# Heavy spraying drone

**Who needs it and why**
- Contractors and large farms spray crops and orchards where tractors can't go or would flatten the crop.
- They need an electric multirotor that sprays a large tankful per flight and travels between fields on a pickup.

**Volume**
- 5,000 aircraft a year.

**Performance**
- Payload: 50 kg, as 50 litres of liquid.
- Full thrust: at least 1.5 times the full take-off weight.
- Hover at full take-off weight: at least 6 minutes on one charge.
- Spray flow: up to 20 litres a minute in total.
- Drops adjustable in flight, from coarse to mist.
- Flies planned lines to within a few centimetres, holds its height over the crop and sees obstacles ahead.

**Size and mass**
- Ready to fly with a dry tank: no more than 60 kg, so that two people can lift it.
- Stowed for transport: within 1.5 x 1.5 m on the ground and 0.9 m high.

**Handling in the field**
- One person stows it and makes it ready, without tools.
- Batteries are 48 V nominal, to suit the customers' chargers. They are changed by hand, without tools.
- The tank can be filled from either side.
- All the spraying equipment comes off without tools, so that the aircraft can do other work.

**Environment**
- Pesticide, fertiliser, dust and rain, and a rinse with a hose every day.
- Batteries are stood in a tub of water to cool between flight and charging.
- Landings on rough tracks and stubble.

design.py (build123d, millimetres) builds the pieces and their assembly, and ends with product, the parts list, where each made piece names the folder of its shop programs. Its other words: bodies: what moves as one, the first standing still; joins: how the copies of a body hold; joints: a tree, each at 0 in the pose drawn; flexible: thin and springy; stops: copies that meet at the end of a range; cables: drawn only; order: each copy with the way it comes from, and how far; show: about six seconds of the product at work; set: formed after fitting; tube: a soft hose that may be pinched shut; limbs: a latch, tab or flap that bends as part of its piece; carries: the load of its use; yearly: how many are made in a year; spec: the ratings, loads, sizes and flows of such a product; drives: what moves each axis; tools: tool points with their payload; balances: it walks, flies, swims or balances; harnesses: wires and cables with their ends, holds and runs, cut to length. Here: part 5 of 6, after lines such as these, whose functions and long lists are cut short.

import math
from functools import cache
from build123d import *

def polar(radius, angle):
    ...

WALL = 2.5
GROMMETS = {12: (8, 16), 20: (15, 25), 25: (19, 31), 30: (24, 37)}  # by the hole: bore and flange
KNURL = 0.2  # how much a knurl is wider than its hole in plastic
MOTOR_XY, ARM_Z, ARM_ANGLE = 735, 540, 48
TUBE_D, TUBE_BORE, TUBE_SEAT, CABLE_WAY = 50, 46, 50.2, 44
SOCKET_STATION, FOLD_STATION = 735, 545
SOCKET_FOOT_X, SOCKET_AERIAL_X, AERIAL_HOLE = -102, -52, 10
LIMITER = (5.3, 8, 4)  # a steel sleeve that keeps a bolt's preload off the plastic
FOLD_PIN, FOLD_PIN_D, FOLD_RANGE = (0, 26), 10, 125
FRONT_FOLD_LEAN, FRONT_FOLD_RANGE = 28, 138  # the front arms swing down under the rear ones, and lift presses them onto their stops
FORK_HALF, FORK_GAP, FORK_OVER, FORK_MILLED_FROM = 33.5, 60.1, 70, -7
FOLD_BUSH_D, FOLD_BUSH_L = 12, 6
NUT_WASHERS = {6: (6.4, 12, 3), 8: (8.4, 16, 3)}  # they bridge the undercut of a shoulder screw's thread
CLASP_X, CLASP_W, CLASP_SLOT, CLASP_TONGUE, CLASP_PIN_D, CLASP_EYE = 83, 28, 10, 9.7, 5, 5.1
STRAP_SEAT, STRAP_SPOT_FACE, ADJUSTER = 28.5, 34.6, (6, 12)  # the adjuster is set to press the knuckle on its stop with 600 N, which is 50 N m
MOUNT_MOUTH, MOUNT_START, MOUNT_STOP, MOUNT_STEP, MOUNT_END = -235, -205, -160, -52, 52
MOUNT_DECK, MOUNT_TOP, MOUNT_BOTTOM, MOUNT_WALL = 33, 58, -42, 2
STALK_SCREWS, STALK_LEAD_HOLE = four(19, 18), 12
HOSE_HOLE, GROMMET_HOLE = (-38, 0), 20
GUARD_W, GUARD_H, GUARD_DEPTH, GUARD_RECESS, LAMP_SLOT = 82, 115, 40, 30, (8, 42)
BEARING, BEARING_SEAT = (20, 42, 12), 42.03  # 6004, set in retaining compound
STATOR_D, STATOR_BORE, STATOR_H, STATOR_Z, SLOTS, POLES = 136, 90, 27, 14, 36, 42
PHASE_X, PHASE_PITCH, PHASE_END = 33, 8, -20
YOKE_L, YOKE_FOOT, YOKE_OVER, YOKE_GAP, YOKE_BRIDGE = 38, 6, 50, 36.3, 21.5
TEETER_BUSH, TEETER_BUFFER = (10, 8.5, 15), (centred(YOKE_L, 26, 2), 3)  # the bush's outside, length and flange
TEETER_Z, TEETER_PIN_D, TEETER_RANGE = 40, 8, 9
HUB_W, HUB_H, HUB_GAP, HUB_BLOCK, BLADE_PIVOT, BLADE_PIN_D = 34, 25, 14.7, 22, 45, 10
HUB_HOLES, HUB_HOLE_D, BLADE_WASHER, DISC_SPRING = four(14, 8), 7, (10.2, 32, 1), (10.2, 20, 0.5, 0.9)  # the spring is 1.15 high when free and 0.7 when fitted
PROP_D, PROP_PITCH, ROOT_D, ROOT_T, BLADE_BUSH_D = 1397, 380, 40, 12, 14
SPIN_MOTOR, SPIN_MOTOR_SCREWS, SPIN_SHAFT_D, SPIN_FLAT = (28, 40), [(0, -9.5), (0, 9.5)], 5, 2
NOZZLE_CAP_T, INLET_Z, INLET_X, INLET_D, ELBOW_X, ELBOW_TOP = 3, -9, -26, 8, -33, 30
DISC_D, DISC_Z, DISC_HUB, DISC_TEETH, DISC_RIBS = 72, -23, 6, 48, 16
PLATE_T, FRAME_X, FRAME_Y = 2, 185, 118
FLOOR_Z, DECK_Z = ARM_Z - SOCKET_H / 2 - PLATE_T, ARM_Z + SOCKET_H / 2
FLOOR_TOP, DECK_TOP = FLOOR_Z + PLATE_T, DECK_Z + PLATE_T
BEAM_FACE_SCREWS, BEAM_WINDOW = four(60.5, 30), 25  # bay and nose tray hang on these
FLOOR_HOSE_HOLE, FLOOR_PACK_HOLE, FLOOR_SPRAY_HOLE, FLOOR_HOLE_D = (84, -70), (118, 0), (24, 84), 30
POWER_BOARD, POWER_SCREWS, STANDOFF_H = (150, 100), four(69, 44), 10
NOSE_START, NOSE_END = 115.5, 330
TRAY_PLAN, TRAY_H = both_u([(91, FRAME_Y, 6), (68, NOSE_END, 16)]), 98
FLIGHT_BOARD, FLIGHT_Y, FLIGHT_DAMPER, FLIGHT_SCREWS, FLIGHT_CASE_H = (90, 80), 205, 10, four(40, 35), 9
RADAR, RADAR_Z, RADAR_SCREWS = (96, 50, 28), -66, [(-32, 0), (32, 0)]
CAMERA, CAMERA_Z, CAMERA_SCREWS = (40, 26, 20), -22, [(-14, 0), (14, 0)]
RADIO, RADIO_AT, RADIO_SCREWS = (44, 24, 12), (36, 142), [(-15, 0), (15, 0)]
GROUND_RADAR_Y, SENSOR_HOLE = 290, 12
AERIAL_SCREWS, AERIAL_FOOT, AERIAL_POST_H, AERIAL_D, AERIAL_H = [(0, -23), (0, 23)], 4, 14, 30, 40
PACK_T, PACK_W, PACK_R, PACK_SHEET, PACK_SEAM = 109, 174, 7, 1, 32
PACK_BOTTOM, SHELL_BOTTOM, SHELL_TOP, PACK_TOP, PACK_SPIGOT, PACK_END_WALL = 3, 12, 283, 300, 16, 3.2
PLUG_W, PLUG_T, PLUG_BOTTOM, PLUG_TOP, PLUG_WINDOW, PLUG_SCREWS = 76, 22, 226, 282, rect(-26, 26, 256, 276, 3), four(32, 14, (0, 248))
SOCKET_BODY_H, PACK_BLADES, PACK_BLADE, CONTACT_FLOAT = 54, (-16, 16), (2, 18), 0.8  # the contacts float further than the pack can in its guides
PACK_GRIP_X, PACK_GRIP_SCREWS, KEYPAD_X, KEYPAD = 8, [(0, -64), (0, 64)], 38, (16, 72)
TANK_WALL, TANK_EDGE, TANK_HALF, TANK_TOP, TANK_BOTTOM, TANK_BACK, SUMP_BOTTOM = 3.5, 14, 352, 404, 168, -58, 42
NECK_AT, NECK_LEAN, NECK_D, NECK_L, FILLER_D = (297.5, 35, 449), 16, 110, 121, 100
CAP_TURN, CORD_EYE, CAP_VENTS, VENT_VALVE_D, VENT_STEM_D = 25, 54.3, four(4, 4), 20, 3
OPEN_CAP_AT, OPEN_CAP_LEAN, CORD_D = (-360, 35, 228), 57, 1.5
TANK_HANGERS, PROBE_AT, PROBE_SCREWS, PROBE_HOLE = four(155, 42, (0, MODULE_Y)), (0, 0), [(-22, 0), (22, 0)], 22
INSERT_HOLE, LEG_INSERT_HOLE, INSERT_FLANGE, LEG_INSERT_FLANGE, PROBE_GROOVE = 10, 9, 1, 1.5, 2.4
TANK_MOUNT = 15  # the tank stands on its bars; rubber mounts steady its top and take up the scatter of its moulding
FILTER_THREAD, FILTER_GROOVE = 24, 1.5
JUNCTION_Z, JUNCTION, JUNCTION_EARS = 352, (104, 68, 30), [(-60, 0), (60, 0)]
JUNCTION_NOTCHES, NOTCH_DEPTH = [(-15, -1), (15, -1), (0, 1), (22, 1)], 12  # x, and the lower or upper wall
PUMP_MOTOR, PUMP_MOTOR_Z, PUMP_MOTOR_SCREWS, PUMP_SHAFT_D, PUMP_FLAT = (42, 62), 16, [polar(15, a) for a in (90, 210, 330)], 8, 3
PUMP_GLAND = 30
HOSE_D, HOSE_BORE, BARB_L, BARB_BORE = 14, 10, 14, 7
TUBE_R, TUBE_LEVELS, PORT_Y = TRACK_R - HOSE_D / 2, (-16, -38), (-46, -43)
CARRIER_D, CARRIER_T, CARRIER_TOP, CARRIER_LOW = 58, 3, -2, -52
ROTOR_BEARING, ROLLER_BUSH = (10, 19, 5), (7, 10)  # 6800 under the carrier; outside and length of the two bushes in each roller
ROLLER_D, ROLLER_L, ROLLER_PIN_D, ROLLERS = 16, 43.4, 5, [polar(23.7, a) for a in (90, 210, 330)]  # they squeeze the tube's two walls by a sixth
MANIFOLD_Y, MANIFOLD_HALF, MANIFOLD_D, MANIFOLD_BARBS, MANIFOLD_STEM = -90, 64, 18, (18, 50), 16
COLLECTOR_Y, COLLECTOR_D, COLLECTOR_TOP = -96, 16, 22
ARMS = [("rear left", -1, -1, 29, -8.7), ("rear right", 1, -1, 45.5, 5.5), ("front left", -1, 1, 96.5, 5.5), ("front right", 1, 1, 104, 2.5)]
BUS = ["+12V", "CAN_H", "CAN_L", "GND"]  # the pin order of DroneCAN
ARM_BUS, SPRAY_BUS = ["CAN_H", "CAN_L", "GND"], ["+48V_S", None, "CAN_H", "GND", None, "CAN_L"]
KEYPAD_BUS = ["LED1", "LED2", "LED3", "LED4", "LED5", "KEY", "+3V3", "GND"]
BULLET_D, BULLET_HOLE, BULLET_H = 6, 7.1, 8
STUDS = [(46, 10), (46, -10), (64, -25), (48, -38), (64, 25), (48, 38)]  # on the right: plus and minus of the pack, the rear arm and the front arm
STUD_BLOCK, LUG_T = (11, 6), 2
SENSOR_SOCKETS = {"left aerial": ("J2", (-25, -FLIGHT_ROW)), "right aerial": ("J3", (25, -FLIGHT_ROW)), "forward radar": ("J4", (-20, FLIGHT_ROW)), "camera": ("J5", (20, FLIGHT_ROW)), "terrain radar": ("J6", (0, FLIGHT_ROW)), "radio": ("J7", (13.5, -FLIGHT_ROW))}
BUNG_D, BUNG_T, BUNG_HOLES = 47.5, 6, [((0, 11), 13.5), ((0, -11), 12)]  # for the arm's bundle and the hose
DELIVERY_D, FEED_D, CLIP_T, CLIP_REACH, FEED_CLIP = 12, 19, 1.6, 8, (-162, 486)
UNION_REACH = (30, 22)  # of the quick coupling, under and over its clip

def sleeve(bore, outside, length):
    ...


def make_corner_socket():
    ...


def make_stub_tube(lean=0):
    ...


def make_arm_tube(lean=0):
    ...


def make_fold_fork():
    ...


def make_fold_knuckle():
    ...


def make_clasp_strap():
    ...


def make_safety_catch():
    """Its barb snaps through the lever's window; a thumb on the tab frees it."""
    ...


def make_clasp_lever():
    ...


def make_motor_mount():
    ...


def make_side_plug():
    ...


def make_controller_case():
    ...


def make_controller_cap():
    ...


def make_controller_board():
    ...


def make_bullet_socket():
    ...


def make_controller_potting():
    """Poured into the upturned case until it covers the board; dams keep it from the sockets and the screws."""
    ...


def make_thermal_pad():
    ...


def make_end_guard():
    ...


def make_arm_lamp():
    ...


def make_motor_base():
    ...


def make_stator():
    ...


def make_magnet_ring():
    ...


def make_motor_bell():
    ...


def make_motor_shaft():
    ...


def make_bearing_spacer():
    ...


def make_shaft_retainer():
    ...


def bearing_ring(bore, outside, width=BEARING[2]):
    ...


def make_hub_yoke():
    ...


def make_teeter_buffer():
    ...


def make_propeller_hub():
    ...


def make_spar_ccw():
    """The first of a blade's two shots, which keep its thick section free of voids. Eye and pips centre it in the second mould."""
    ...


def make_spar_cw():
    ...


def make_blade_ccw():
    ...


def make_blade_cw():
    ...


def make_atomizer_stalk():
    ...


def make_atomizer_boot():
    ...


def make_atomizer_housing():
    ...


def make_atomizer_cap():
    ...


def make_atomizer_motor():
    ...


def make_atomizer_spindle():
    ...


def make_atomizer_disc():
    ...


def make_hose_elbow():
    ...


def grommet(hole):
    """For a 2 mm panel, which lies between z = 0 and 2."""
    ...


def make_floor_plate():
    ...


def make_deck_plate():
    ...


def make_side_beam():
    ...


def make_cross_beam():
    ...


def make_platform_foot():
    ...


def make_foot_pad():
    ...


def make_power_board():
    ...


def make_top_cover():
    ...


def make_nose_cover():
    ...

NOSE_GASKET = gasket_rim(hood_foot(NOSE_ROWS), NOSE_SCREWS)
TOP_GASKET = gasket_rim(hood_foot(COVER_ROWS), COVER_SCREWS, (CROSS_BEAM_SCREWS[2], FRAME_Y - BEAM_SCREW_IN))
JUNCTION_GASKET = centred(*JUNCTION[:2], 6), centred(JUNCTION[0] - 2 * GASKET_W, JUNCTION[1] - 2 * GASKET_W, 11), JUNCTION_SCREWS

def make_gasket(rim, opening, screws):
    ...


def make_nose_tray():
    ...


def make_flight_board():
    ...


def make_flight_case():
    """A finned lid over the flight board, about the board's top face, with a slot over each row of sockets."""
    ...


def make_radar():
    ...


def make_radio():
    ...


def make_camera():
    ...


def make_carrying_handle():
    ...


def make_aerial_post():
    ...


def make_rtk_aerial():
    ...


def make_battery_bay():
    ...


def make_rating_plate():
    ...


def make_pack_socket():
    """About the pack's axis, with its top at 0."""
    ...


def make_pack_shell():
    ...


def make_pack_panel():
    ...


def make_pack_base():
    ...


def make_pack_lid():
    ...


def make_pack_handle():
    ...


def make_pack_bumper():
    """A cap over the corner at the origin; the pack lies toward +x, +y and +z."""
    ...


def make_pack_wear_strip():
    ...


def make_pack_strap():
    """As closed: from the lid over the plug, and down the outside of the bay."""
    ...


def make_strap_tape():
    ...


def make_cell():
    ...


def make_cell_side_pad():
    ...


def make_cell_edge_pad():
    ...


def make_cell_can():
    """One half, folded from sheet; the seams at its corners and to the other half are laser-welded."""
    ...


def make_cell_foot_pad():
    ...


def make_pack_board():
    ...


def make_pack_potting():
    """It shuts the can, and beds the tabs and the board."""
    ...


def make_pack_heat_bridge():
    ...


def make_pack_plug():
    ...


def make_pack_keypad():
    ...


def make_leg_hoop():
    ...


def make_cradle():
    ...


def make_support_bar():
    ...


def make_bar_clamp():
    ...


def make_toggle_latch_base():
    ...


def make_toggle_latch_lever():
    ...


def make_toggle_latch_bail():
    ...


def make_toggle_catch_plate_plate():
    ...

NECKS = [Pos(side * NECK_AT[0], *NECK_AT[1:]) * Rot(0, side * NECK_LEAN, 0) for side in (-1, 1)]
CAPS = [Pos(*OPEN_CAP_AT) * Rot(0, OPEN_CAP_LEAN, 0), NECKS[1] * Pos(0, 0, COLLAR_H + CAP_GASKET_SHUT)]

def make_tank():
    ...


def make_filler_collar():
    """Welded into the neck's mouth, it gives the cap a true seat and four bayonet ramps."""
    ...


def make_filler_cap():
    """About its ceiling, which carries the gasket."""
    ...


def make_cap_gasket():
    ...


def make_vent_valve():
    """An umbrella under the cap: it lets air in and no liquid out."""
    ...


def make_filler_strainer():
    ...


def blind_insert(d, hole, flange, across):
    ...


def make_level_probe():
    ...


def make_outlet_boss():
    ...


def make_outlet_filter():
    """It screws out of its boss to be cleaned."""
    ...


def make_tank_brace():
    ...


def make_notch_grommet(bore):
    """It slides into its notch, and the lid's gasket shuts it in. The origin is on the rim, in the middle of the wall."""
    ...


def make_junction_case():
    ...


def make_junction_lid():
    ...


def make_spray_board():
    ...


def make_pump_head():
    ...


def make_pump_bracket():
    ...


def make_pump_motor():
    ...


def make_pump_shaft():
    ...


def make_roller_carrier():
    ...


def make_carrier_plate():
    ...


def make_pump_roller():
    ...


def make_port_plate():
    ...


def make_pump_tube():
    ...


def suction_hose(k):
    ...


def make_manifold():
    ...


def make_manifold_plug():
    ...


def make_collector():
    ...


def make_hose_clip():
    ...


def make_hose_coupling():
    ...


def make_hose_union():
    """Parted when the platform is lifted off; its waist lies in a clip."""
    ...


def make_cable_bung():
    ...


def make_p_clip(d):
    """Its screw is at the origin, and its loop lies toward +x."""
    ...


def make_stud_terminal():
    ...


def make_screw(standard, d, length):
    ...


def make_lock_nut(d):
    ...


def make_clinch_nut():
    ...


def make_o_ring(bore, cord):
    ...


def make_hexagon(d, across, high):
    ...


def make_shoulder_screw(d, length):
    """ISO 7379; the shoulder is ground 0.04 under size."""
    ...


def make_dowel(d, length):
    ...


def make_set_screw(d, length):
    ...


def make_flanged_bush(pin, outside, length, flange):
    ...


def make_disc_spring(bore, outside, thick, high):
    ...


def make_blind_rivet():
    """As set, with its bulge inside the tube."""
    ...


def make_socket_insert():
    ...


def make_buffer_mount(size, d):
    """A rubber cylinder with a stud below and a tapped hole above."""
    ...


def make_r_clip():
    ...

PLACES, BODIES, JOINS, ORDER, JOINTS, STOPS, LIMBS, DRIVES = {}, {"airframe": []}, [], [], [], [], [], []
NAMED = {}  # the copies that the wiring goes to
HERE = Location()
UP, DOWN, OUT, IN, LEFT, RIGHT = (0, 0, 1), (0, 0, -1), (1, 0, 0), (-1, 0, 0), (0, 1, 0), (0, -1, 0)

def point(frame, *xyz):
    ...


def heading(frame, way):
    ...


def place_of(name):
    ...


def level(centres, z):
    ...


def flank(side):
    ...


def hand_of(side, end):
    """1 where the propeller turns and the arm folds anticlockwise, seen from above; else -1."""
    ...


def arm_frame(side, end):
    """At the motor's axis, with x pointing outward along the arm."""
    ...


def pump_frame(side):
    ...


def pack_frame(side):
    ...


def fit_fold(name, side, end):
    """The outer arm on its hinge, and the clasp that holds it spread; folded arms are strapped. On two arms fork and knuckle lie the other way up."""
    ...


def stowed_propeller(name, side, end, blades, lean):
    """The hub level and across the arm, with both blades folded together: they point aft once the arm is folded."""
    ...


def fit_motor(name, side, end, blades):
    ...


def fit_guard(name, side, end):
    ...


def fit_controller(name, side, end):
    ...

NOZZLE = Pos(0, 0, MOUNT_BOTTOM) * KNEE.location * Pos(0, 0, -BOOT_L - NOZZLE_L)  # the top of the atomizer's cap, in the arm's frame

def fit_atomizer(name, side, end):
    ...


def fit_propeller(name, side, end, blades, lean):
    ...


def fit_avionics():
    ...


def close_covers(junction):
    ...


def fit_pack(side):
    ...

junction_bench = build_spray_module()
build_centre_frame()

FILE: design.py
for arm_name, arm_side, arm_end, blade_angle, _ in ARMS:
    fit_fold(arm_name, arm_side, arm_end)
    fit_guard(arm_name, arm_side, arm_end)
    if arm_end < 0:
        fit_atomizer(arm_name, arm_side, arm_end)
    fit_motor(arm_name, arm_side, arm_end, blade_angle)
    fit_controller(arm_name, arm_side, arm_end)
fit_avionics()
close_covers(junction_bench)
for pack_side in (-1, 1):
    fit_pack(pack_side)
for row in ARMS:
    fit_propeller(*row)


# ---------------------------------------------------------------- wiring

HARNESSES = []
CAN_PAIR = [("CAN_H", "white"), ("CAN_L", "blue")]


def harness(name, after, ends, runs, holds=None, wires=(), cables=()):
    HARNESSES.append({"name": name.capitalize(), "after": after, "ends": ends, "holds": holds or {}, "runs": runs, "wires": list(wires), "cables": list(cables)})


def on_board(board, reference, **more):
    return {"board": board, "ref": reference, **more}


def on_power_board(side, number):
    return on_board("Power board-1", f"J{15 + 5 * side + number}")


def on_unit(copy, by, frame, at, out, row=LEFT, **more):
    return {"on": copy, "by": by, "at": point(frame, *at), "out": heading(frame, out), "row": heading(frame, row), **more}


def on_stud(side, k, out):
    stud = NAMED["studs"][side * STUDS[k][0], STUDS[k][1]]
    return on_unit(stud, "ring M6", place_of(stud), (0, 0, STUD_BLOCK[1]), out, UP)


def in_bung(bung, k):
    return {"by": bung, **breakout(place_of(bung), (*BUNG_HOLES[k][0], BUNG_T / 2), UP)}


def in_clip(clip, d):
    return {"by": clip, **breakout(place_of(clip), (d / 2 + CLIP_REACH, 0, (d + CLIP_T) / 2), LEFT)}


def stuck(copy, frame, at, along=OUT):
    return {"by": "glue", "on": copy, **breakout(frame, at, along)}


def breakout(frame, at, along=OUT):
    return {"at": point(frame, *at), "along": heading(frame, along)}


def tied(copy, frame, at, along=OUT):
    return {"tie": copy, **breakout(frame, at, along)}


def led(frame, *points):
    return [point(frame, *p) for p in points]


def cable(kind, start, end, nets, amps):
    """A cable from the pins that have a net, to the other end's pins in their order."""
    signals, used = iter(("white", "blue")), [(pin, net) for pin, net in enumerate(nets, 1) if net]
    core = lambda net: ("red", amps) if net[0] == "+" else ("black", amps) if net == "GND" else (next(signals), 0.05)
    return {"kind": kind, "from": start, "to": end, "cores": [[net, str(pin), str(k), *core(net)] for k, (pin, net) in enumerate(used, 1)]}


def arm_net(side, end):
    """An arm's supply, behind its fuse."""
    return f"+48V_{'F' if end > 0 else 'R'}{flank(side)[0].upper()}"


def in_bullet(socket):
    return on_unit(socket, "bullet", place_of(socket), (0, 0, BULLET_H), UP, amps=150, mm2=16)


def wire_arm(name, side, end):
    frame, own, after = arm_frame(side, end), NAMED[name], f"@{name} motor"
    board, outward = own["board"], heading(frame, OUT)
    feed, back, *phases = map(in_bullet, own["bullets"])
    harness(f"{name} arm", after,
        {"plus": on_stud(side, 3 + end, outward), "minus": on_stud(side, 4 + end, outward), "bus": on_power_board(side, 6 + (end > 0)), "feed": feed, "return": back, "signal": on_board(board, "J3")},
        [["plus", 92, "fork"], ["minus", 98, "fork"], ["bus", 140, "fork"], {"via": ["fork", 128, "root"], "cover": "braid"},
         {"via": ["root", 620, *led(frame, (-FOLD_STATION, -hand_of(side, end) * 6, 9)), "tip"], "cover": "braid"}, ["tip", 66, "feed"], ["tip", 66, "return"], ["tip", 80, "signal"]],
        {"fork": breakout(frame, (-890, 0, 2), (1, 0, 0.3)), "root": in_bung(own["root bung"], 0), "tip": in_bung(own["tip bung"], 0)},
        [[arm_net(side, end), "plus.1", "feed.1", "10 mm2 silicone red", 60], ["GND", "minus.1", "return.1", "10 mm2 silicone black", 60]],
        [cable("3x0.14 twisted cable", "bus", "signal", ARM_BUS, 0.05)])
    for phase, colour, plug, k, length in zip("UVW", ("yellow", "blue", "orange"), phases, (1, -1, 0), (212, 185, 175)):
        harness(f"{name} phase {phase}", after,
            {"bridge": plug, "stator": on_unit(own["stator"], "lead", frame, (PHASE_X, k * PHASE_PITCH, MOUNT_TOP + STATOR_Z + PHASE_END), DOWN)},
            [["bridge", length, *led(frame, (-55, 15 * k, 10)), "stator"]], wires=[[phase, "bridge.1", "stator.1", f"16 mm2 silicone {colour}", 105]])
    harness(f"{name} lamp", f"@{name} guard",
        {"outlet": on_board(board, "J4"), "lamp": on_unit(own["lamp"], "lead", frame, (MOUNT_END + GUARD_RECESS - WALL - 6, 0, 0), IN)},
        [{"via": ["outlet", 150, "wall", 115, *led(frame, (MOUNT_END, 0, 0)), "lamp"], "cover": "twisted"}], {"wall": stuck(own["mount"], frame, (-20, 32.2, 0))},
        [["+12V", "outlet.1", "lamp.1", "AWG26 red", 0.1], ["LAMP", "outlet.2", "lamp.2", "AWG26 black", 0.1]])


def wire_atomizer(name, side, end):
    frame, own, coupling = arm_frame(side, end), NAMED[name], NAMED[f"{flank(side)} pump"]["coupling"]
    harness(f"{flank(side)} atomizer", f"@{flank(side)} atomizer",
        {"outlet": on_board(own["board"], "J5"), "motor": on_unit(own["atomizer"], "lead", frame * NOZZLE, (0, 0, SPIN_MOTOR[1]), UP)},
        [["outlet", 125, *led(frame, (-40, -22, -2)), "floor", 220, "motor"]], {"floor": stuck(own["grommet"], frame, (1.4, 0, MOUNT_BOTTOM + 1), DOWN)},
        cables=[cable("4x0.25 cable", "outlet", "motor", ["+48V_A", "GND", "SPEED", "TACHO"], 2.7)])
    union = NAMED[f"{flank(side)} union"]
    harness(f"{flank(side)} pump hose", f"@{flank(side)} union",
        {"pump": on_unit(coupling, "fitting", place_of(coupling), (0, 0, 19), UP), "union": on_unit(union, "fitting", place_of(union), (0, 0, -UNION_REACH[0]), DOWN)},
        [["pump", 190, "union"]], cables=[{"kind": "clear PU hose", "d": DELIVERY_D, "from": "pump", "to": "union"}])
    harness(f"{flank(side)} delivery hose", f"@{flank(side)} atomizer",
        {"union": on_unit(union, "fitting", place_of(union), (0, 0, UNION_REACH[1]), UP), "nozzle": on_unit(own["elbow"], "fitting", frame * NOZZLE, (ELBOW_X, 0, ELBOW_TOP), UP)},
        [["union", 308, [side * FLOOR_HOSE_HOLE[0], FLOOR_HOSE_HOLE[1], FLOOR_Z], "root", 632, *led(frame, (-FOLD_STATION, -hand_of(side, end) * 10, -9)), "tip", 305, *led(frame, (-85, 0, -12), (*HOSE_HOLE, MOUNT_BOTTOM)), "stalk", 119, "nozzle"]],
        {"root": in_bung(own["root bung"], 1), "tip": in_bung(own["tip bung"], 1), "stalk": tied(own["stalk"], frame, (-25, 0, -160), DOWN)},
        cables=[{"kind": "black PU hose", "d": DELIVERY_D, "from": "union", "to": "nozzle"}])


def wire_pack(side):
    frame, name, socket = pack_frame(side), f"{flank(side)} pack", NAMED[f"{flank(side)} socket"]
    own, hole, inside, after = NAMED[name], (side * FLOOR_PACK_HOLE[0], FLOOR_PACK_HOLE[1]), PACK_T / 2 - 4, f"@{name} panel"
    harness(f"{name} feed", socket,
        {"socket": on_unit(socket, "lead", frame, (PACK_T / 2 + 14, 0, PLUG_BOTTOM - SOCKET_BODY_H), DOWN), "plus": on_stud(side, 0, (side, 0, 0)), "minus": on_stud(side, 1, (side, 0, 0)), "bus": on_power_board(side, 8)},
        [{"via": ["socket", 75, "bay", 192, *led(HERE, (side * 124, -105, 474), (hole[0], -35, 456)), "fork"], "cover": "braid"}, ["fork", 72, "plus"], ["fork", 72, "minus"], {"via": ["fork", 115, "bus"], "cover": "twisted"}],
        {"bay": in_clip(NAMED[f"{flank(side)} feed clip"], FEED_D), "fork": breakout(HERE, (*hole, FLOOR_Z), UP)},
        [["+48V", "socket.1", "plus.1", "25 mm2 silicone red", 120], ["GND", "socket.4", "minus.1", "25 mm2 silicone black", 120], *[[net, f"socket.{k + 1}", f"bus.{k}", f"AWG26 silicone {colour}", 0.05] for k, (net, colour) in enumerate(CAN_PAIR, 1)]])
    for (pole, reference, net, colour), y in zip((("minus", "J1", "PACK-", "black"), ("plus", "J4", "PACK+", "red")), PACK_BLADES):
        harness(f"{name} {pole}", own["board"], {"board": on_board(own["board"], reference), "plug": on_unit(own["plug"], "solder", frame, (inside, y, 271), IN, after=after)},
            [["board", 61, "plug"]], wires=[[net, "board.1", "plug.1", f"25 mm2 silicone {colour}", 120]])
    harness(f"{name} signals", after,
        {"board": on_board(own["board"], "J2"), "plug": on_unit(own["plug"], "solder", frame, (inside, 0, 264), IN)}, [{"via": ["board", 28, "plug"], "cover": "twisted"}],
        wires=[[net, f"board.{k}", f"plug.{k}", f"AWG28 silicone {colour}", 0.05] for k, (net, colour) in enumerate(CAN_PAIR, 1)])
    harness(f"{name} keypad", after,
        {"board": on_board(own["board"], "J3"), "keypad": on_unit(own["keypad"], "lead", frame, (KEYPAD_X, 0, PACK_TOP), DOWN)}, [["board", 92, *led(frame, (0, 0, 278)), "keypad"]],
        wires=[[net, f"board.{k}", f"keypad.{k}", "AWG30 grey", 0.02] for k, net in enumerate(KEYPAD_BUS, 1)])


def sensor_bus(reference):
    return [f"+12V_{reference}", "SENSOR_H", "SENSOR_L", "GND"]


def wire_avionics():
    nose, flight = Pos(0, 0, DECK_TOP), "Flight board-1"
    harness("flight computer", "Flight case-1", {"power": on_board("Power board-1", "J1"), "flight": on_board(flight, "J1")},
        [["power", 115, "window", 78, "flight"]], {"window": stuck(NAMED["window"], HERE, (0, FRAME_Y - 1, ARM_Z - 6.8), LEFT)}, cables=[cable("4x0.25 twisted cable", "power", "flight", BUS, 1)])
    for key, at, out, length in (("forward radar", (0, NOSE_END, RADAR_Z), RIGHT, 115), ("camera", (0, NOSE_END, CAMERA_Z), RIGHT, 135), ("terrain radar", (0, GROUND_RADAR_Y, -TRAY_H), UP, 95), ("radio", (*RADIO_AT, WALL - TRAY_H + RADIO[2]), UP, 66)):
        harness(key, "Flight case-1", {"flight": on_board(flight, SENSOR_SOCKETS[key][0], keyed="label"), "unit": on_unit(NAMED[key], "lead", nose, at, out, OUT)},
            [["flight", length, "unit"]], cables=[cable("4x0.14 twisted cable", "flight", "unit", sensor_bus(SENSOR_SOCKETS[key][0]), 0.25)])
    for side in (-1, 1):
        key, stud = f"{flank(side)} aerial", (SOCKET_AERIAL_X - SOCKET_STATION, 0, DECK_TOP - ARM_Z + AERIAL_POST_H - 8)
        harness(key, f"@{key}", {"flight": on_board(flight, SENSOR_SOCKETS[key][0], keyed="label"), "unit": on_unit(NAMED[key], "lead", arm_frame(side, 1), stud, DOWN)},
            [["unit", 182, *led(arm_frame(side, 1), (-860, 0, 34)), "deck", 192, [side * 4, FRAME_Y, ARM_Z + 4], "flight"]],
            {"deck": stuck("Deck plate-1", HERE, (side * 82, 62, DECK_Z - 2.2))}, cables=[cable("4x0.14 twisted cable", "flight", "unit", sensor_bus(SENSOR_SOCKETS[key][0]), 0.1)])


def wire_spray_module():
    board, back = NAMED["spray board"], TANK_BACK - JUNCTION[2] + 6
    coupling = {"by": "M12 4", "at": [FLOOR_SPRAY_HOLE[0], 0, 448]}  # parted when the platform is lifted off
    harness("module feed", "@centre frame", {"power": on_board("Power board-1", "J2"), "socket": {**coupling, "out": LEFT, "mates": "Module lead.plug"}},
        [["power", 180, [*FLOOR_SPRAY_HOLE, FLOOR_Z], "socket"]], cables=[cable("4x0.5 twisted cable", "power", "socket", SPRAY_BUS, 3)])
    harness("module lead", "@centre frame", {"spray": on_board(board, "J1", out=UP), "plug": {**coupling, "out": RIGHT, "mates": "Module feed.socket"}},
        [["spray", 105, [0, back, TANK_TOP], "plug"]], cables=[cable("4x0.5 twisted cable", "spray", "plug", SPRAY_BUS, 3)])
    for k, side in enumerate((-1, 1), 2):
        gland = (0, 0, PUMP_MOTOR_Z + PUMP_MOTOR[1] + PUMP_GLAND)
        harness(f"{flank(side)} pump", board, {"spray": on_board(board, f"J{k}"), "motor": on_unit(NAMED[f"{flank(side)} pump"]["motor"], "lead", pump_frame(side), gland, UP)},
            [["spray", 69, "motor"]], cables=[cable("4x0.25 cable", "spray", "motor", [f"+48V_P{k}", "GND", f"SPEED{k}", f"TACHO{k}"], 1.5)])
    harness("level probe", board, {"spray": on_board(board, "J4", out=UP), "probe": on_unit(NAMED["probe"], "lead", Pos(*PROBE_AT, TANK_TOP), (0, -13, 11), RIGHT, OUT)},
        [["spray", 105, [JUNCTION_NOTCHES[3][0], back + 2, TANK_TOP - 10], "probe"]], cables=[cable("3x0.14 cable", "spray", "probe", ["+3V3", "LEVEL", "GND"], 0.01)])


for arm_name, arm_side, arm_end, *_ in ARMS:
    wire_arm(arm_name, arm_side, arm_end)
    if arm_end < 0:
        wire_atomizer(arm_name, arm_side, arm_end)
        wire_pack(arm_side)
wire_avionics()
wire_spray_module()


def tether(side, neck, cap, between=()):
    """A cord that is looped round the neck and knotted in one of the cap's windows."""
    loop = led(neck, *[(*polar(side * (NECK_D / 2 + CORD_D), angle), -14) for angle in range(10, 361, 10)])
    return {"d": CORD_D, "finish": "black rubber", "through": [*[["airframe", p] for p in (*loop, *between)], *[["airframe" if side > 0 else "open cap", p] for p in led(cap, (side * CORD_EYE, 0, 6), (side * CORD_EYE, 0, 0))]]}


TETHERS = [
    tether(-1, NECKS[0], CAPS[0], [[-TANK_HALF - 2, NECK_AT[1], z] for z in (340, 305)]),
    tether(1, NECKS[1], CAPS[1], led(CAPS[1], (66, 0, -16), (63, 0, 6))),
]


if __name__ == "__main__":
    assembly = Compound(children=[
        *[place * make_tank() for place in PLACES["Tank"]],  # Tank
        *[place * make_filler_collar() for place in PLACES["Filler collar"]],  # Filler collar
        *[place * make_filler_cap() for place in PLACES["Filler cap"]],  # Filler cap
        *[place * make_cap_gasket() for place in PLACES["Cap gasket"]],  # Cap gasket
        *[place * make_filler_strainer() for place in PLACES["Filler strainer"]],  # Filler strainer
        *[place * make_tank_brace() for place in PLACES["Tank brace"]],  # Tank brace
        *[place * make_junction_case() for place in PLACES["Junction case"]],  # Junction case
        *[place * make_junction_lid() for place in PLACES["Junction lid"]],  # Junction lid
        *[place * make_gasket(*JUNCTION_GASKET) for place in PLACES["Junction gasket"]],  # Junction gasket
        *[place * make_spray_board() for place in PLACES["Spray board"]],  # Spray board
        *[place * make_pump_bracket() for place in PLACES["Pump bracket"]],  # Pump bracket
        *[place * make_pump_head() for place in PLACES["Pump head"]],  # Pump head
        *[place * make_roller_carrier() for place in PLACES["Roller carrier"]],  # Roller carrier
        *[place * make_carrier_plate() for place in PLACES["Carrier plate"]],  # Carrier plate
        *[place * make_pump_roller() for place in PLACES["Pump roller"]],  # Pump roller
        *[place * make_port_plate() for place in PLACES["Port plate"]],  # Port plate
        *[place * make_collector() for place in PLACES["Collector"]],  # Collector
        *[place * make_manifold() for place in PLACES["Manifold"]],  # Manifold
        *[place * make_manifold_plug() for place in PLACES["Manifold plug"]],  # Manifold plug
        *[place * make_cradle() for place in PLACES["Cradle"]],  # Cradle
        *[place * make_leg_hoop() for place in PLACES["Leg hoop"]],  # Leg hoop
        *[place * make_support_bar() for place in PLACES["Support bar"]],  # Support bar
        *[place * make_bar_clamp() for place in PLACES["Bar clamp"]],  # Bar clamp
        *[place * make_floor_plate() for place in PLACES["Floor plate"]],  # Floor plate
        *[place * make_deck_plate() for place in PLACES["Deck plate"]],  # Deck plate
        *[place * make_side_beam() for place in PLACES["Side beam"]],  # Side beam
        *[place * make_cross_beam() for place in PLACES["Cross beam"]],  # Cross beam
        *[place * make_corner_socket() for place in PLACES["Corner socket"]],  # Corner socket
        *[place * make_platform_foot() for place in PLACES["Platform foot"]],  # Platform foot
        *[place * make_foot_pad() for place in PLACES["Foot pad"]],  # Foot pad
        *[place * make_power_board() for place in PLACES["Power board"]],  # Power board
        *[place * make_battery_bay() for place in PLACES["Battery bay"]],  # Battery bay
        *[place * make_rating_plate() for place in PLACES["Rating plate"]],  # Rating plate
        *[place * make_nose_tray() for place in PLACES["Nose tray"]],  # Nose tray
        *[place * make_carrying_handle() for place in PLACES["Carrying handle"]],  # Carrying handle
        *[place * make_top_cover() for place in PLACES["Top cover"]],  # Top cover
        *[place * make_nose_cover() for place in PLACES["Nose cover"]],  # Nose cover
        *[place * make_gasket(*TOP_GASKET) for place in PLACES["Top gasket"]],  # Top gasket
        *[place * make_gasket(*NOSE_GASKET) for place in PLACES["Nose gasket"]],  # Nose gasket
        *[place * make_flight_board() for place in PLACES["Flight board"]],  # Flight board
        *[place * make_flight_case() for place in PLACES["Flight case"]],  # Flight case
        *[place * make_aerial_post() for place in PLACES["Aerial post"]],  # Aerial post
        *[place * make_cable_bung() for place in PLACES["Cable bung"]],  # Cable bung
        *[place * make_fold_fork() for place in PLACES["Fold fork"]],  # Fold fork
        *[place * make_fold_knuckle() for place in PLACES["Fold knuckle"]],  # Fold knuckle
        *[place * make_clasp_strap() for place in PLACES["Clasp strap"]],  # Clasp strap
        *[place * make_clasp_lever() for place in PLACES["Clasp lever"]],  # Clasp lever
        *[place * make_safety_catch() for place in PLACES["Safety catch"]],  # Safety catch
        *[place * make_motor_mount() for place in PLACES["Motor mount"]],  # Motor mount
        *[place * make_end_guard() for place in PLACES["End guard"]],  # End guard

        *[place * make_controller_case() for place in PLACES["Controller case"]],  # Controller case
        *[place * make_controller_cap() for place in PLACES["Controller cap"]],  # Controller cap
        *[place * make_controller_board() for place in PLACES["Controller board"]],  # Controller board
        *[place * make_thermal_pad() for place in PLACES["Thermal pad"]],  # Thermal pad
        *[place * make_motor_base() for place in PLACES["Motor base"]],  # Motor base
        *[place * make_motor_bell() for place in PLACES["Motor bell"]],  # Motor bell
        *[place * make_motor_shaft() for place in PLACES["Motor shaft"]],  # Motor shaft
        *[place * make_bearing_spacer() for place in PLACES["Bearing spacer"]],  # Bearing spacer
        *[place * make_shaft_retainer() for place in PLACES["Shaft retainer"]],  # Shaft retainer
        *[place * make_hub_yoke() for place in PLACES["Hub yoke"]],  # Hub yoke
        *[place * make_propeller_hub() for place in PLACES["Propeller hub"]],  # Propeller hub
        *[place * make_teeter_buffer() for place in PLACES["Teeter buffer"]],  # Teeter buffer
        *[place * make_blade_ccw() for place in PLACES["Blade CCW"]],  # Blade CCW
        *[place * make_blade_cw() for place in PLACES["Blade CW"]],  # Blade CW
        *[place * make_spar_ccw() for place in PLACES["Spar CCW"]],  # Spar CCW
        *[place * make_spar_cw() for place in PLACES["Spar CW"]],  # Spar CW
        *[place * make_atomizer_stalk() for place in PLACES["Atomizer stalk"]],  # Atomizer stalk
        *[place * make_atomizer_boot() for place in PLACES["Atomizer boot"]],  # Atomizer boot
        *[place * make_atomizer_housing() for place in PLACES["Atomizer housing"]],  # Atomizer housing
        *[place * make_atomizer_cap() for place in PLACES["Atomizer cap"]],  # Atomizer cap
        *[place * make_atomizer_disc() for place in PLACES["Atomizer disc"]],  # Atomizer disc
        *[place * make_pack_shell() for place in PLACES["Pack shell"]],  # Pack shell
        *[place * make_pack_panel() for place in PLACES["Pack panel"]],  # Pack panel
        *[place * make_pack_base() for place in PLACES["Pack base"]],  # Pack base
        *[place * make_pack_lid() for place in PLACES["Pack lid"]],  # Pack lid
        *[place * make_pack_handle() for place in PLACES["Pack handle"]],  # Pack handle
        *[place * make_pack_bumper() for place in PLACES["Pack bumper"]],  # Pack bumper
        *[place * make_pack_wear_strip() for place in PLACES["Pack wear strip"]],  # Pack wear strip
        *[place * make_cell_side_pad() for place in PLACES["Cell side pad"]],  # Cell side pad
        *[place * make_cell_edge_pad() for place in PLACES["Cell edge pad"]],  # Cell edge pad
        *[place * make_cell_foot_pad() for place in PLACES["Cell foot pad"]],  # Cell foot pad
        *[place * make_cell_can() for place in PLACES["Cell can"]],  # Cell can
        *[place * make_pack_board() for place in PLACES["Pack board"]],  # Pack board
        *[place * make_pack_heat_bridge() for place in PLACES["Pack heat bridge"]],  # Pack heat bridge
        *[place * make_stub_tube() for place in PLACES["Stub tube"]],  # Stub tube
        *[place * make_stub_tube(-FRONT_FOLD_LEAN) for place in PLACES["Front left stub tube"]],  # Front left stub tube
        *[place * make_stub_tube(FRONT_FOLD_LEAN) for place in PLACES["Front right stub tube"]],  # Front right stub tube
        *[place * make_arm_tube() for place in PLACES["Arm tube"]],  # Arm tube
        *[place * make_arm_tube(-FRONT_FOLD_LEAN) for place in PLACES["Front left arm tube"]],  # Front left arm tube
        *[place * make_arm_tube(FRONT_FOLD_LEAN) for place in PLACES["Front right arm tube"]],  # Front right arm tube
        *[place * make_stator() for place in PLACES["Stator"]],  # Stator
        *[place * make_magnet_ring() for place in PLACES["Magnet ring"]],  # Magnet ring
        *[place * bearing_ring(27.4, BEARING[1]) for place in PLACES["Bearing outer ring"]],  # Bearing outer ring
        *[place * bearing_ring(BEARING[0], 27) for place in PLACES["Bearing inner ring"]],  # Bearing inner ring
        *[place * make_flanged_bush(FOLD_PIN_D, FOLD_BUSH_D, FOLD_BUSH_L, 18) for place in PLACES["Fold bush"]],  # Fold bush
        *[place * make_flanged_bush(TEETER_PIN_D, *TEETER_BUSH) for place in PLACES["Teeter bush"]],  # Teeter bush
        *[place * sleeve(BLADE_PIN_D + 0.05, BLADE_BUSH_D + KNURL, ROOT_T) for place in PLACES["Blade bush"]],  # Blade bush
        *[place * sleeve(*BLADE_WASHER) for place in PLACES["Blade washer"]],  # Blade washer
        *[place * make_disc_spring(*DISC_SPRING) for place in PLACES["Blade spring"]],  # Blade spring
        *[place * make_shoulder_screw(FOLD_PIN_D, FORK_OVER) for place in PLACES["Fold bolt"]],  # Fold bolt
        *[place * make_shoulder_screw(BLADE_PIN_D, HUB_H) for place in PLACES["Blade bolt"]],  # Blade bolt
        *[place * make_shoulder_screw(TEETER_PIN_D, YOKE_OVER) for place in PLACES["Teeter bolt"]],  # Teeter bolt
        *[place * sleeve(*NUT_WASHERS[6]) for place in PLACES["Thick washer M6"]],  # Thick washer M6
        *[place * sleeve(*NUT_WASHERS[8]) for place in PLACES["Thick washer M8"]],  # Thick washer M8
        *[place * make_dowel(CLASP_PIN_D, CLASP_W) for place in PLACES["Clasp pin"]],  # Clasp pin
        *[place * make_set_screw(*ADJUSTER) for place in PLACES["Clasp adjuster"]],  # Clasp adjuster
        *[place * make_blind_rivet() for place in PLACES["Blind rivet"]],  # Blind rivet
        *[place * make_dowel(ROLLER_PIN_D, CARRIER_TOP - CARRIER_LOW) for place in PLACES["Roller pin"]],  # Roller pin
        *[place * sleeve(ROLLER_PIN_D + 0.05, ROLLER_BUSH[0] + 0.08, ROLLER_BUSH[1]) for place in PLACES["Roller bush"]],  # Roller bush
        *[place * bearing_ring(13, *ROTOR_BEARING[1:]) for place in PLACES["Pump bearing outer ring"]],  # Pump bearing outer ring
        *[place * bearing_ring(ROTOR_BEARING[0], 12.9, ROTOR_BEARING[2]) for place in PLACES["Pump bearing inner ring"]],  # Pump bearing inner ring
        *[place * make_arm_lamp() for place in PLACES["Arm lamp"]],  # Arm lamp
        *[place * make_atomizer_motor() for place in PLACES["Atomizer motor"]],  # Atomizer motor
        *[place * make_atomizer_spindle() for place in PLACES["Atomizer spindle"]],  # Atomizer spindle
        *[place * make_hose_elbow() for place in PLACES["Hose elbow"]],  # Hose elbow
        *[place * grommet(GROMMET_HOLE) for place in PLACES["Hose grommet"]],  # Hose grommet
        *[place * grommet(BEAM_WINDOW) for place in PLACES["Beam grommet"]],  # Beam grommet
        *[place * grommet(FLOOR_HOLE_D) for place in PLACES["Feed grommet"]],  # Feed grommet
        *[place * make_hexagon(3, 5.5, STANDOFF_H) for place in PLACES["Standoff"]],  # Standoff
        *[place * make_toggle_latch_base() for place in PLACES["Latch base"]],  # Latch base
        *[place * make_toggle_latch_lever() for place in PLACES["Latch lever"]],  # Latch lever
        *[place * make_toggle_latch_bail() for place in PLACES["Latch bail"]],  # Latch bail
        *[place * make_toggle_catch_plate_plate() for place in PLACES["Latch keeper"]],  # Latch keeper
        *[place * make_r_clip() for place in PLACES["Latch clip"]],  # Latch clip
        *[place * make_radar() for place in PLACES["Radar"]],  # Radar
        *[place * make_camera() for place in PLACES["Camera"]],  # Camera
        *[place * make_radio() for place in PLACES["Radio"]],  # Radio
        *[place * make_buffer_mount(FLIGHT_DAMPER, 3) for place in PLACES["Flight damper"]],  # Flight damper
        *[place * make_rtk_aerial() for place in PLACES["RTK aerial"]],  # RTK aerial
        *[place * make_pack_socket() for place in PLACES["Pack socket"]],  # Pack socket
        *[place * make_pack_plug() for place in PLACES["Pack plug"]],  # Pack plug
        *[place * make_pack_strap() for place in PLACES["Pack strap"]],  # Pack strap
        *[place * make_strap_tape() for place in PLACES["Strap tape"]],  # Strap tape
        *[place * make_cell() for place in PLACES["Cell"]],  # Cell
        *[place * make_pack_potting() for place in PLACES["Pack potting"]],  # Pack potting
        *[place * make_pack_keypad() for place in PLACES["Pack keypad"]],  # Pack keypad
        *[place * make_pump_motor() for place in PLACES["Pump motor"]],  # Pump motor
        *[place * make_pump_shaft() for place in PLACES["Pump motor shaft"]],  # Pump motor shaft
        *[place * make_pump_tube() for place in PLACES["Pump tube"]],  # Pump tube
        *[place * sleeve(HOSE_BORE, HOSE_D, PORT_Y[0] - COLLECTOR_Y - COLLECTOR_D / 2 - 2) for place in PLACES["Link hose"]],  # Link hose
        *[place * suction_hose(0) for place in PLACES["Short suction hose"]],  # Short suction hose
        *[place * suction_hose(1) for place in PLACES["Long suction hose"]],  # Long suction hose
        *[place * make_hose_clip() for place in PLACES["Hose clip"]],  # Hose clip
        *[place * blind_insert(6, LEG_INSERT_HOLE, LEG_INSERT_FLANGE, 13) for place in PLACES["Leg insert"]],  # Leg insert
        *[place * sleeve(*LIMITER) for place in PLACES["Compression limiter"]],  # Compression limiter
        *[place * make_socket_insert() for place in PLACES["Socket insert"]],  # Socket insert
        *[place * blind_insert(4, INSERT_HOLE, INSERT_FLANGE, 14) for place in PLACES["Tank insert"]],  # Tank insert
        *[place * make_buffer_mount(TANK_MOUNT, 4) for place in PLACES["Tank mount"]],  # Tank mount
        *[place * make_level_probe() for place in PLACES["Level probe"]],  # Level probe
        *[place * make_outlet_filter() for place in PLACES["Outlet filter"]],  # Outlet filter
        *[place * make_outlet_boss() for place in PLACES["Outlet boss"]],  # Outlet boss
        *[place * make_hose_coupling() for place in PLACES["Hose coupling"]],  # Hose coupling
        *[place * make_hose_union() for place in PLACES["Hose union"]],  # Hose union
        *[place * make_p_clip(DELIVERY_D) for place in PLACES["Hose P-clip"]],  # Hose P-clip
        *[place * make_p_clip(FEED_D) for place in PLACES["Cable P-clip"]],  # Cable P-clip
        *[place * make_stud_terminal() for place in PLACES["Stud terminal"]],  # Stud terminal
        *[place * make_controller_potting() for place in PLACES["Controller potting"]],  # Controller potting
        *[place * make_bullet_socket() for place in PLACES["Bullet socket"]],  # Bullet socket
        *[place * make_vent_valve() for place in PLACES["Vent valve"]],  # Vent valve
        *[place * make_o_ring(PROBE_HOLE, 3) for place in PLACES["Probe O-ring"]],  # Probe O-ring
        *[place * make_clinch_nut() for place in PLACES["Clinch nut M3"]],  # Clinch nut M3
        *[place * make_o_ring(MANIFOLD_STEM, 2) for place in PLACES["Outlet O-ring"]],  # Outlet O-ring
        *[place * make_o_ring(FILTER_THREAD, 2) for place in PLACES["Filter O-ring"]],  # Filter O-ring
        *[place * grommet(STALK_LEAD_HOLE) for place in PLACES["Lead grommet"]],  # Lead grommet
        *[place * make_side_plug() for place in PLACES["Side plug"]],  # Side plug
        *[place * make_notch_grommet(3.6) for place in PLACES["Notch grommet 3.6"]],  # Notch grommet 3.6
        *[place * make_notch_grommet(5) for place in PLACES["Notch grommet 5"]],  # Notch grommet 5
        *[place * make_notch_grommet(6) for place in PLACES["Notch grommet 6"]],  # Notch grommet 6
        *[place * make_hexagon(8, 13, 4) for place in PLACES["Thin nut M8"]],  # Thin nut M8
        *[place * sleeve(5.3, 10, 1) for place in PLACES["Washer M5"]],  # Washer M5
        *[place * make_hexagon(6, 10, 3) for place in PLACES["Thin nut M6"]],  # Thin nut M6
        *[place * make_screw("ISO4762", 5, 100) for place in PLACES["Bolt M5x100"]],  # Bolt M5x100
        *[place * make_screw("ISO4762", 5, 16) for place in PLACES["Bolt M5x16"]],  # Bolt M5x16
        *[place * make_screw("ISO4762", 5, 70) for place in PLACES["Bolt M5x70"]],  # Bolt M5x70
        *[place * make_screw("ISO7380", 3, 10) for place in PLACES["Screw M3x10"]],  # Screw M3x10
        *[place * make_screw("ISO7380", 3, 12) for place in PLACES["Screw M3x12"]],  # Screw M3x12
        *[place * make_screw("ISO7380", 3, 6) for place in PLACES["Screw M3x6"]],  # Screw M3x6
        *[place * make_screw("ISO7380", 3, 8) for place in PLACES["Screw M3x8"]],  # Screw M3x8
        *[place * make_screw("ISO7380", 4, 10) for place in PLACES["Screw M4x10"]],  # Screw M4x10
        *[place * make_screw("ISO7380", 4, 12) for place in PLACES["Screw M4x12"]],  # Screw M4x12
        *[place * make_screw("ISO7380", 4, 8) for place in PLACES["Screw M4x8"]],  # Screw M4x8
        *[place * make_screw("ISO7380", 5, 12) for place in PLACES["Screw M5x12"]],  # Screw M5x12
        *[place * make_screw("ISO7380", 5, 16) for place in PLACES["Screw M5x16"]],  # Screw M5x16
        *[place * make_screw("ISO7380", 6, 10) for place in PLACES["Screw M6x10"]],  # Screw M6x10
        *[place * make_screw("ISO7380", 6, 20) for place in PLACES["Screw M6x20"]],  # Screw M6x20
        *[place * make_screw("ISO7380", 8, 16) for place in PLACES["Screw M8x16"]],  # Screw M8x16
        *[place * make_screw("TAPPING", 2.9, 6.5) for place in PLACES["Tapping screw 2.9x6.5"]],  # Tapping screw 2.9x6.5
        *[place * make_screw("TAPPING", 2.9, 9.5) for place in PLACES["Tapping screw 2.9x9.5"]],  # Tapping screw 2.9x9.5
        *[place * make_screw("TAPPING", 3.5, 13) for place in PLACES["Tapping screw 3.5x13"]],  # Tapping screw 3.5x13
        *[place * make_screw("TAPPING", 3.5, 9.5) for place in PLACES["Tapping screw 3.5x9.5"]],  # Tapping screw 3.5x9.5
        *[place * make_lock_nut(3) for place in PLACES["Lock nut M3"]],  # Lock nut M3
        *[place * make_lock_nut(4) for place in PLACES["Lock nut M4"]],  # Lock nut M4
        *[place * make_lock_nut(5) for place in PLACES["Lock nut M5"]],  # Lock nut M5
        *[place * make_lock_nut(6) for place in PLACES["Lock nut M6"]],  # Lock nut M6
        *[place * make_lock_nut(8) for place in PLACES["Lock nut M8"]],  # Lock nut M8
    ])


def made(folder, material, finish):
    return {"folder": folder, "material": material, "finish": finish}


def tapped(d, starts, depth, male=False):
    pitch = {3: 0.5, 4: 0.7, 5: 0.8, 6: 1, 8: 1.25, 24: 1.5}[d]
    return [{"male": male, "d": d, "pitch": pitch, "from": list(start), "to": [a + b for a, b in zip(start, depth)]} for start in starts]


def shoulder_screw(d, length):
    return {"bought": f"shoulder screw {d} x {length}, M{d - 2}, ISO 7379, 12.9, zinc flake ISO 10683", "material": "alloy steel 42CrMo4", "finish": "zinc steel", "threads": tapped(d - 2, [(0, 0, -length)], (0, 0, -d - 3), male=True)}


def rubber_grommet(hole, grams):
    return {"bought": f"rubber grommet for a {hole} mm hole, {hole} x {GROMMETS[hole][0]}, 2 mm panel", "material": "rubber", "finish": "black rubber", "grams": grams, "flexible": True}


def slit_grommet(bore):
    return {"bought": f"slit slide-in grommet for {bore} mm cable, 2 mm wall, EPDM", "material": "rubber", "finish": "black rubber", "grams": 0.5}


def toggle_latch(grams):
    return {"bought": "toggle latch 110 x 36, wire bail, for padlock, zinc steel, 1600 N", "material": "zinc steel", "finish": "zinc steel", "grams": grams}


def buffer_mount(size, d, rubber, grams):
    threads = tapped(d, [(0, 0, 0)], (0, 0, -2 * d - 2), male=True) + tapped(d, [(0, 0, size)], (0, 0, -d - 2))
    return {"bought": f"buffer mount {size} x {size} M{d}, {rubber}, stud and tapped hole, stainless", "finish": "black rubber", "grams": grams, "threads": threads}


def silicone_hose(length):
    return {"bought": f"silicone hose {HOSE_D} x {HOSE_BORE}, {length} long", "material": "silicone", "finish": "#e8dcc8 plastic", "grams": round(0.087 * length)}


def carbon(length, grams):
    """The glass ply keeps the carbon from the aluminium."""
    return {"bought": f"carbon fibre tube {TUBE_D} x {TUBE_BORE} x {length}, roll-wrapped, glass outer ply", "material": "carbon fibre", "finish": DARK, "grams": grams}


def composite_bush(name, grams):
    return {"bought": name, "material": "mild steel strip with sintered bronze and PTFE lining", "finish": "tin-plated steel", "grams": grams}


PAINT, ANODISED, DARK, LIGHT, RED = "#2e3135 paint", "black anodised aluminium", "#2a2c2f plastic", "#b4b6b3 plastic", "#d8404a plastic"
OUTRUNNER = "frameless outrunner motor kit 136 x 27, 78 rpm/V, 48 V 4000 W"
GEAR_MOTOR = "brushless planetary gear motor 42 mm with driver, 48 V 70 W, 8:1, 560 rpm, 1.2 N m"
SPINNER = "sealed brushless motor 28 x 40 with driver, 48 V 130 W, 16000 rpm"


def spraying(turns):
    return {**{f"{arm[0]} rotor": stowed_propeller(*arm)[f"{arm[0]} rotor"] + 360 * turns for arm in ARMS}, **{f"{flank(side)} {unit}": rate * turns for side in (-1, 1) for unit, rate in (("pump", 120), ("atomizer", 1080))}}


product = {
    "name": "Spraying quadcopter, 50 kg payload",
    "yearly": 5000,
    "pieces": {
        "Tank": made("tank", "HDPE", "#e6d3a8 plastic"),
        "Filler collar": made("filler_collar", "HDPE", "#e6d3a8 plastic"),
        "Filler cap": made("filler_cap", "PA6-GF30", DARK),
        "Cap gasket": made("cap_gasket", "foam", "black foam"),
        "Filler strainer": made("filler_strainer", "PP", "white plastic"),
        "Tank brace": made("tank_brace", "aluminium 5052-H32", PAINT),
        "Junction case": made("junction_case", "PA6-GF30", DARK),
        "Junction lid": made("junction_lid", "PA6-GF30", DARK),
        "Junction gasket": made("junction_gasket", "foam", "black foam"),
        "Spray board": made("spray_board", "FR4", "green"),
        "Pump bracket": made("pump_bracket", "PA6-GF30", DARK),
        "Pump head": made("pump_head", "PA6-GF30", DARK),
        "Roller carrier": made("roller_carrier", "acetal (POM)", DARK),
        "Carrier plate": made("carrier_plate", "acetal (POM)", DARK),
        "Pump roller": made("pump_roller", "acetal (POM)", "white plastic"),
        "Port plate": made("port_plate", "PP", DARK),
        "Collector": made("collector", "PP", DARK),
        "Manifold": made("manifold", "PP", DARK),
        "Manifold plug": made("manifold_plug", "PP", DARK),
        "Cradle": made("cradle", "PA6-GF30", DARK),
        "Leg hoop": made("leg_hoop", "aluminium 6061-T6", PAINT),
        "Support bar": made("support_bar", "aluminium 6063-T6", ANODISED),
        "Bar clamp": made("bar_clamp", "PA6-GF30", DARK),
        "Floor plate": made("floor_plate", "aluminium 5052-H32", PAINT),
        "Deck plate": made("deck_plate", "aluminium 5052-H32", PAINT),
        "Side beam": made("side_beam", "aluminium 6063-T6", ANODISED),
        "Cross beam": made("cross_beam", "aluminium 6063-T6", ANODISED),
        "Corner socket": made("corner_socket", "aluminium A380", PAINT),
        "Platform foot": made("platform_foot", "PA6-GF30", DARK),
        "Foot pad": made("foot_pad", "rubber EPDM", "black rubber"),
        "Power board": made("power_board", "FR4", "green"),
        "Battery bay": made("battery_bay", "PA6-GF30", DARK),
        "Rating plate": made("rating_plate", "aluminium 5052-H32", "#55585c paint"),
        "Nose tray": made("nose_tray", "PA6-GF30", DARK),
        "Carrying handle": made("carrying_handle", "PA6-GF30", DARK),
        "Top cover": made("top_cover", "PC-ABS", "#5d646e plastic"),
        "Nose cover": made("nose_cover", "PC-ABS", RED),
        "Top gasket": made("top_gasket", "foam", "black foam"),
        "Nose gasket": made("nose_gasket", "foam", "black foam"),
        "Flight board": made("flight_board", "FR4", "green"),
        "Flight case": made("flight_case", "aluminium A380", PAINT),
        "Aerial post": made("aerial_post", "PA6-GF30", DARK),
        "Cable bung": made("cable_bung", "rubber EPDM", "black rubber"),
        "Fold fork": made("fold_fork", "aluminium 7075-T6", PAINT),
        "Fold knuckle": made("fold_knuckle", "aluminium 7075-T6", PAINT),
        "Clasp strap": made("clasp_strap", "aluminium 7075-T6", ANODISED),
        "Clasp lever": made("clasp_lever", "aluminium 7075-T6", "#d2323f paint"),
        "Safety catch": made("safety_catch", "acetal (POM)", RED),
        "Motor mount": made("motor_mount", "aluminium A380", PAINT),
        "End guard": made("end_guard", "PC-ABS", RED),
        "Controller case": made("controller_case", "aluminium A380", PAINT),
        "Controller cap": made("controller_cap", "PC-ABS", "white plastic"),
        "Controller board": made("controller_board", "FR4", "green"),
        "Thermal pad": made("thermal_pad", "silicone", "grey rubber"),
        "Motor base": made("motor_base", "aluminium A380", PAINT),
        "Motor bell": made("motor_bell", "aluminium A380", PAINT),
        "Motor shaft": made("motor_shaft", "alloy steel 42CrMo4", "steel"),
        "Bearing spacer": made("bearing_spacer", "aluminium 6061-T6", "aluminium"),
        "Shaft retainer": made("shaft_retainer", "stainless steel 304", "stainless steel"),
        "Hub yoke": made("hub_yoke", "aluminium 6061-T6", ANODISED),
        "Propeller hub": made("propeller_hub", "aluminium 6061-T6", ANODISED),
        "Teeter buffer": made("teeter_buffer", "rubber EPDM", "black rubber"),
        "Blade CCW": made("blade_ccw", "PA6-GF30", "#4a5059 plastic"),  # a hub's two blades are paired by their moment
        "Blade CW": made("blade_cw", "PA6-GF30", "#4a5059 plastic"),
        "Spar CCW": made("spar_ccw", "PA6-GF30", "#4a5059 plastic"),
        "Spar CW": made("spar_cw", "PA6-GF30", "#4a5059 plastic"),
        "Atomizer stalk": made("atomizer_stalk", "PA6-GF30", DARK),
        "Atomizer boot": made("atomizer_boot", "rubber EPDM", "black rubber"),
        "Atomizer housing": made("atomizer_housing", "PA6-GF30", DARK),
        "Atomizer cap": made("atomizer_cap", "PA6-GF30", DARK),
        "Atomizer disc": made("atomizer_disc", "PA6-GF30", DARK),
        "Pack shell": made("pack_shell", "aluminium 5052-H32", "aluminium"),
        "Pack panel": made("pack_panel", "aluminium 5052-H32", "aluminium"),
        "Pack base": made("pack_base", "PC-ABS V0", LIGHT),
        "Pack lid": made("pack_lid", "PC-ABS V0", LIGHT),
        "Pack handle": made("pack_handle", "PA6-GF30", DARK),
        "Pack bumper": made("pack_bumper", "rubber EPDM", "dark grey rubber"),
        "Pack wear strip": made("pack_wear_strip", "rubber EPDM", "dark grey rubber"),
        "Cell side pad": made("cell_side_pad", "foam", "black foam"),
        "Cell edge pad": made("cell_edge_pad", "silicone", "grey rubber"),
        "Cell foot pad": made("cell_foot_pad", "foam", "black foam"),
        "Cell can": made("cell_can", "aluminium 5052-H32", "aluminium"),
        "Pack board": made("pack_board", "FR4", "green"),
        "Pack heat bridge": made("pack_heat_bridge", "aluminium 6063-T6", ANODISED),
        "Stub tube": carbon(190, 89),
        "Front left stub tube": carbon(190, 89),
        "Front right stub tube": carbon(190, 89),
        "Arm tube": carbon(333, 155),
        "Front left arm tube": carbon(333, 155),
        "Front right arm tube": carbon(333, 155),
        "Stator": {"bought": OUTRUNNER, "finish": "copper", "grams": 1000},
        "Magnet ring": {"bought": OUTRUNNER, "finish": "steel", "grams": 385},
        "Bearing outer ring": {"bought": "BEARING 6004-2RS", "grams": 46},
        "Bearing inner ring": {"bought": "BEARING 6004-2RS"},
        "Fold bush": composite_bush("flanged composite bush 10 x 12 x 7, flange 18", 2.9),
        "Teeter bush": composite_bush("flanged composite bush 8 x 10 x 9.5, flange 15", 2.7),
        "Blade bush": {"bought": "knurled bronze bush for plastics, bore 10, 14.2 over the knurl, 12 long", "material": "phosphor bronze", "finish": "bronze", "grams": 6},
        "Blade washer": {"bought": "acetal thrust washer 10.2 x 32 x 1", "material": "acetal (POM)", "finish": "white plastic", "grams": 1},
        "Blade spring": {"bought": "disc spring DIN 2093 C, 20 x 10.2 x 0.5, 254 N, stainless", "material": "stainless steel 301", "finish": "stainless steel", "grams": 0.9, "flexible": True},
        "Fold bolt": shoulder_screw(FOLD_PIN_D, FORK_OVER),
        "Blade bolt": shoulder_screw(BLADE_PIN_D, HUB_H),
        "Teeter bolt": shoulder_screw(TEETER_PIN_D, YOKE_OVER),
        "Thick washer M6": {"bought": "thick washer 6.4 x 12 x 3, stainless", "material": "stainless steel 304", "finish": "stainless steel", "grams": 1.9},
        "Thick washer M8": {"bought": "thick washer 8.4 x 16 x 3, stainless", "material": "stainless steel 304", "finish": "stainless steel", "grams": 3.4},
        "Clasp pin": {"bought": "centre-grooved pin, ISO 8742, dia 5, 28 long, stainless", "material": "stainless steel 304", "finish": "stainless steel", "grams": 4.3},
        "Clasp adjuster": {"bought": "ISO4026 M6x12", "finish": "stainless steel"},
        "Blind rivet": {"bought": "blind rivet 4.8 x 10, dome, stainless, grip 4 to 6", "material": "stainless steel 304", "finish": "stainless steel", "grams": 1.7, "set": True},
        "Roller pin": {"bought": "axle pin, dia 5, 50 long, knurled at both ends, stainless", "material": "stainless steel 304", "finish": "stainless steel", "grams": 7.7},
        "Roller bush": composite_bush("wrapped composite bush 5 x 7 x 10", 1.4),
        "Pump bearing outer ring": {"bought": "BEARING 6800-2RS", "grams": 3.5},
        "Pump bearing inner ring": {"bought": "BEARING 6800-2RS"},
        "Arm lamp": {"bought": "LED position lamp 12 V 1 W", "finish": "#50181c plastic", "grams": 6},
        "Atomizer motor": {"bought": SPINNER, "finish": "aluminium", "grams": 75, "threads": tapped(3, level(SPIN_MOTOR_SCREWS, 0), (0, 0, 6))},
        "Atomizer spindle": {"bought": SPINNER, "finish": "stainless steel", "grams": 12, "threads": tapped(4, [(0, 0, DISC_Z + 1)], (0, 0, -7), male=True)},
        "Hose elbow": {"bought": "push-in stem elbow, 8 mm stem, 12 mm hose", "material": "PA6", "finish": DARK, "grams": 6},
        "Hose grommet": rubber_grommet(GROMMET_HOLE, 2),
        "Beam grommet": rubber_grommet(BEAM_WINDOW, 3),
        "Feed grommet": rubber_grommet(FLOOR_HOLE_D, 4),
        "Standoff": {"bought": "hexagon standoff M3 x 10, female-female", "material": "brass C360", "finish": "brass", "grams": 1.6, "threads": tapped(3, [(0, 0, 0)], (0, 0, STANDOFF_H))},
        "Latch base": toggle_latch(36),
        "Latch lever": toggle_latch(44.5),
        "Latch bail": toggle_latch(14.4),
        "Latch keeper": {"bought": "catch plate for toggle latch 110, 36 wide, zinc steel, 2500 N", "material": "zinc steel", "finish": "zinc steel", "grams": 15.3},
        "Latch clip": {"bought": "R-clip 1.6 mm, for 6 to 8 mm pin, DIN11024, stainless A2", "material": "stainless steel 301", "finish": "stainless steel", "grams": 1.1, "flexible": True},
        "Radar": {"bought": "millimetre-wave radar module, 12 V 3 W, CAN", "finish": DARK, "grams": 110, "threads": tapped(3, level(RADAR_SCREWS, 0), (0, 0, 7))},
        "Camera": {"bought": "pilot camera module with video link, 12 V 3 W, CAN", "finish": DARK, "grams": 30, "threads": tapped(3, level(CAMERA_SCREWS, 0), (0, 0, 7))},
        "Radio": {"bought": "control and telemetry radio, 2.4 GHz and 4G, sealed, aerials built in, 12 V 3 W, CAN", "finish": DARK, "grams": 18, "threads": tapped(3, level(RADIO_SCREWS, 0), (0, 0, 7))},
        "Flight damper": buffer_mount(FLIGHT_DAMPER, 3, "silicone gel", 2.5),
        "RTK aerial": {"bought": "RTK helix antenna with receiver, 12 V 1 W, CAN, M8 stud", "finish": DARK, "grams": 30, "threads": tapped(8, [(0, 0, 0)], (0, 0, -8), male=True)},
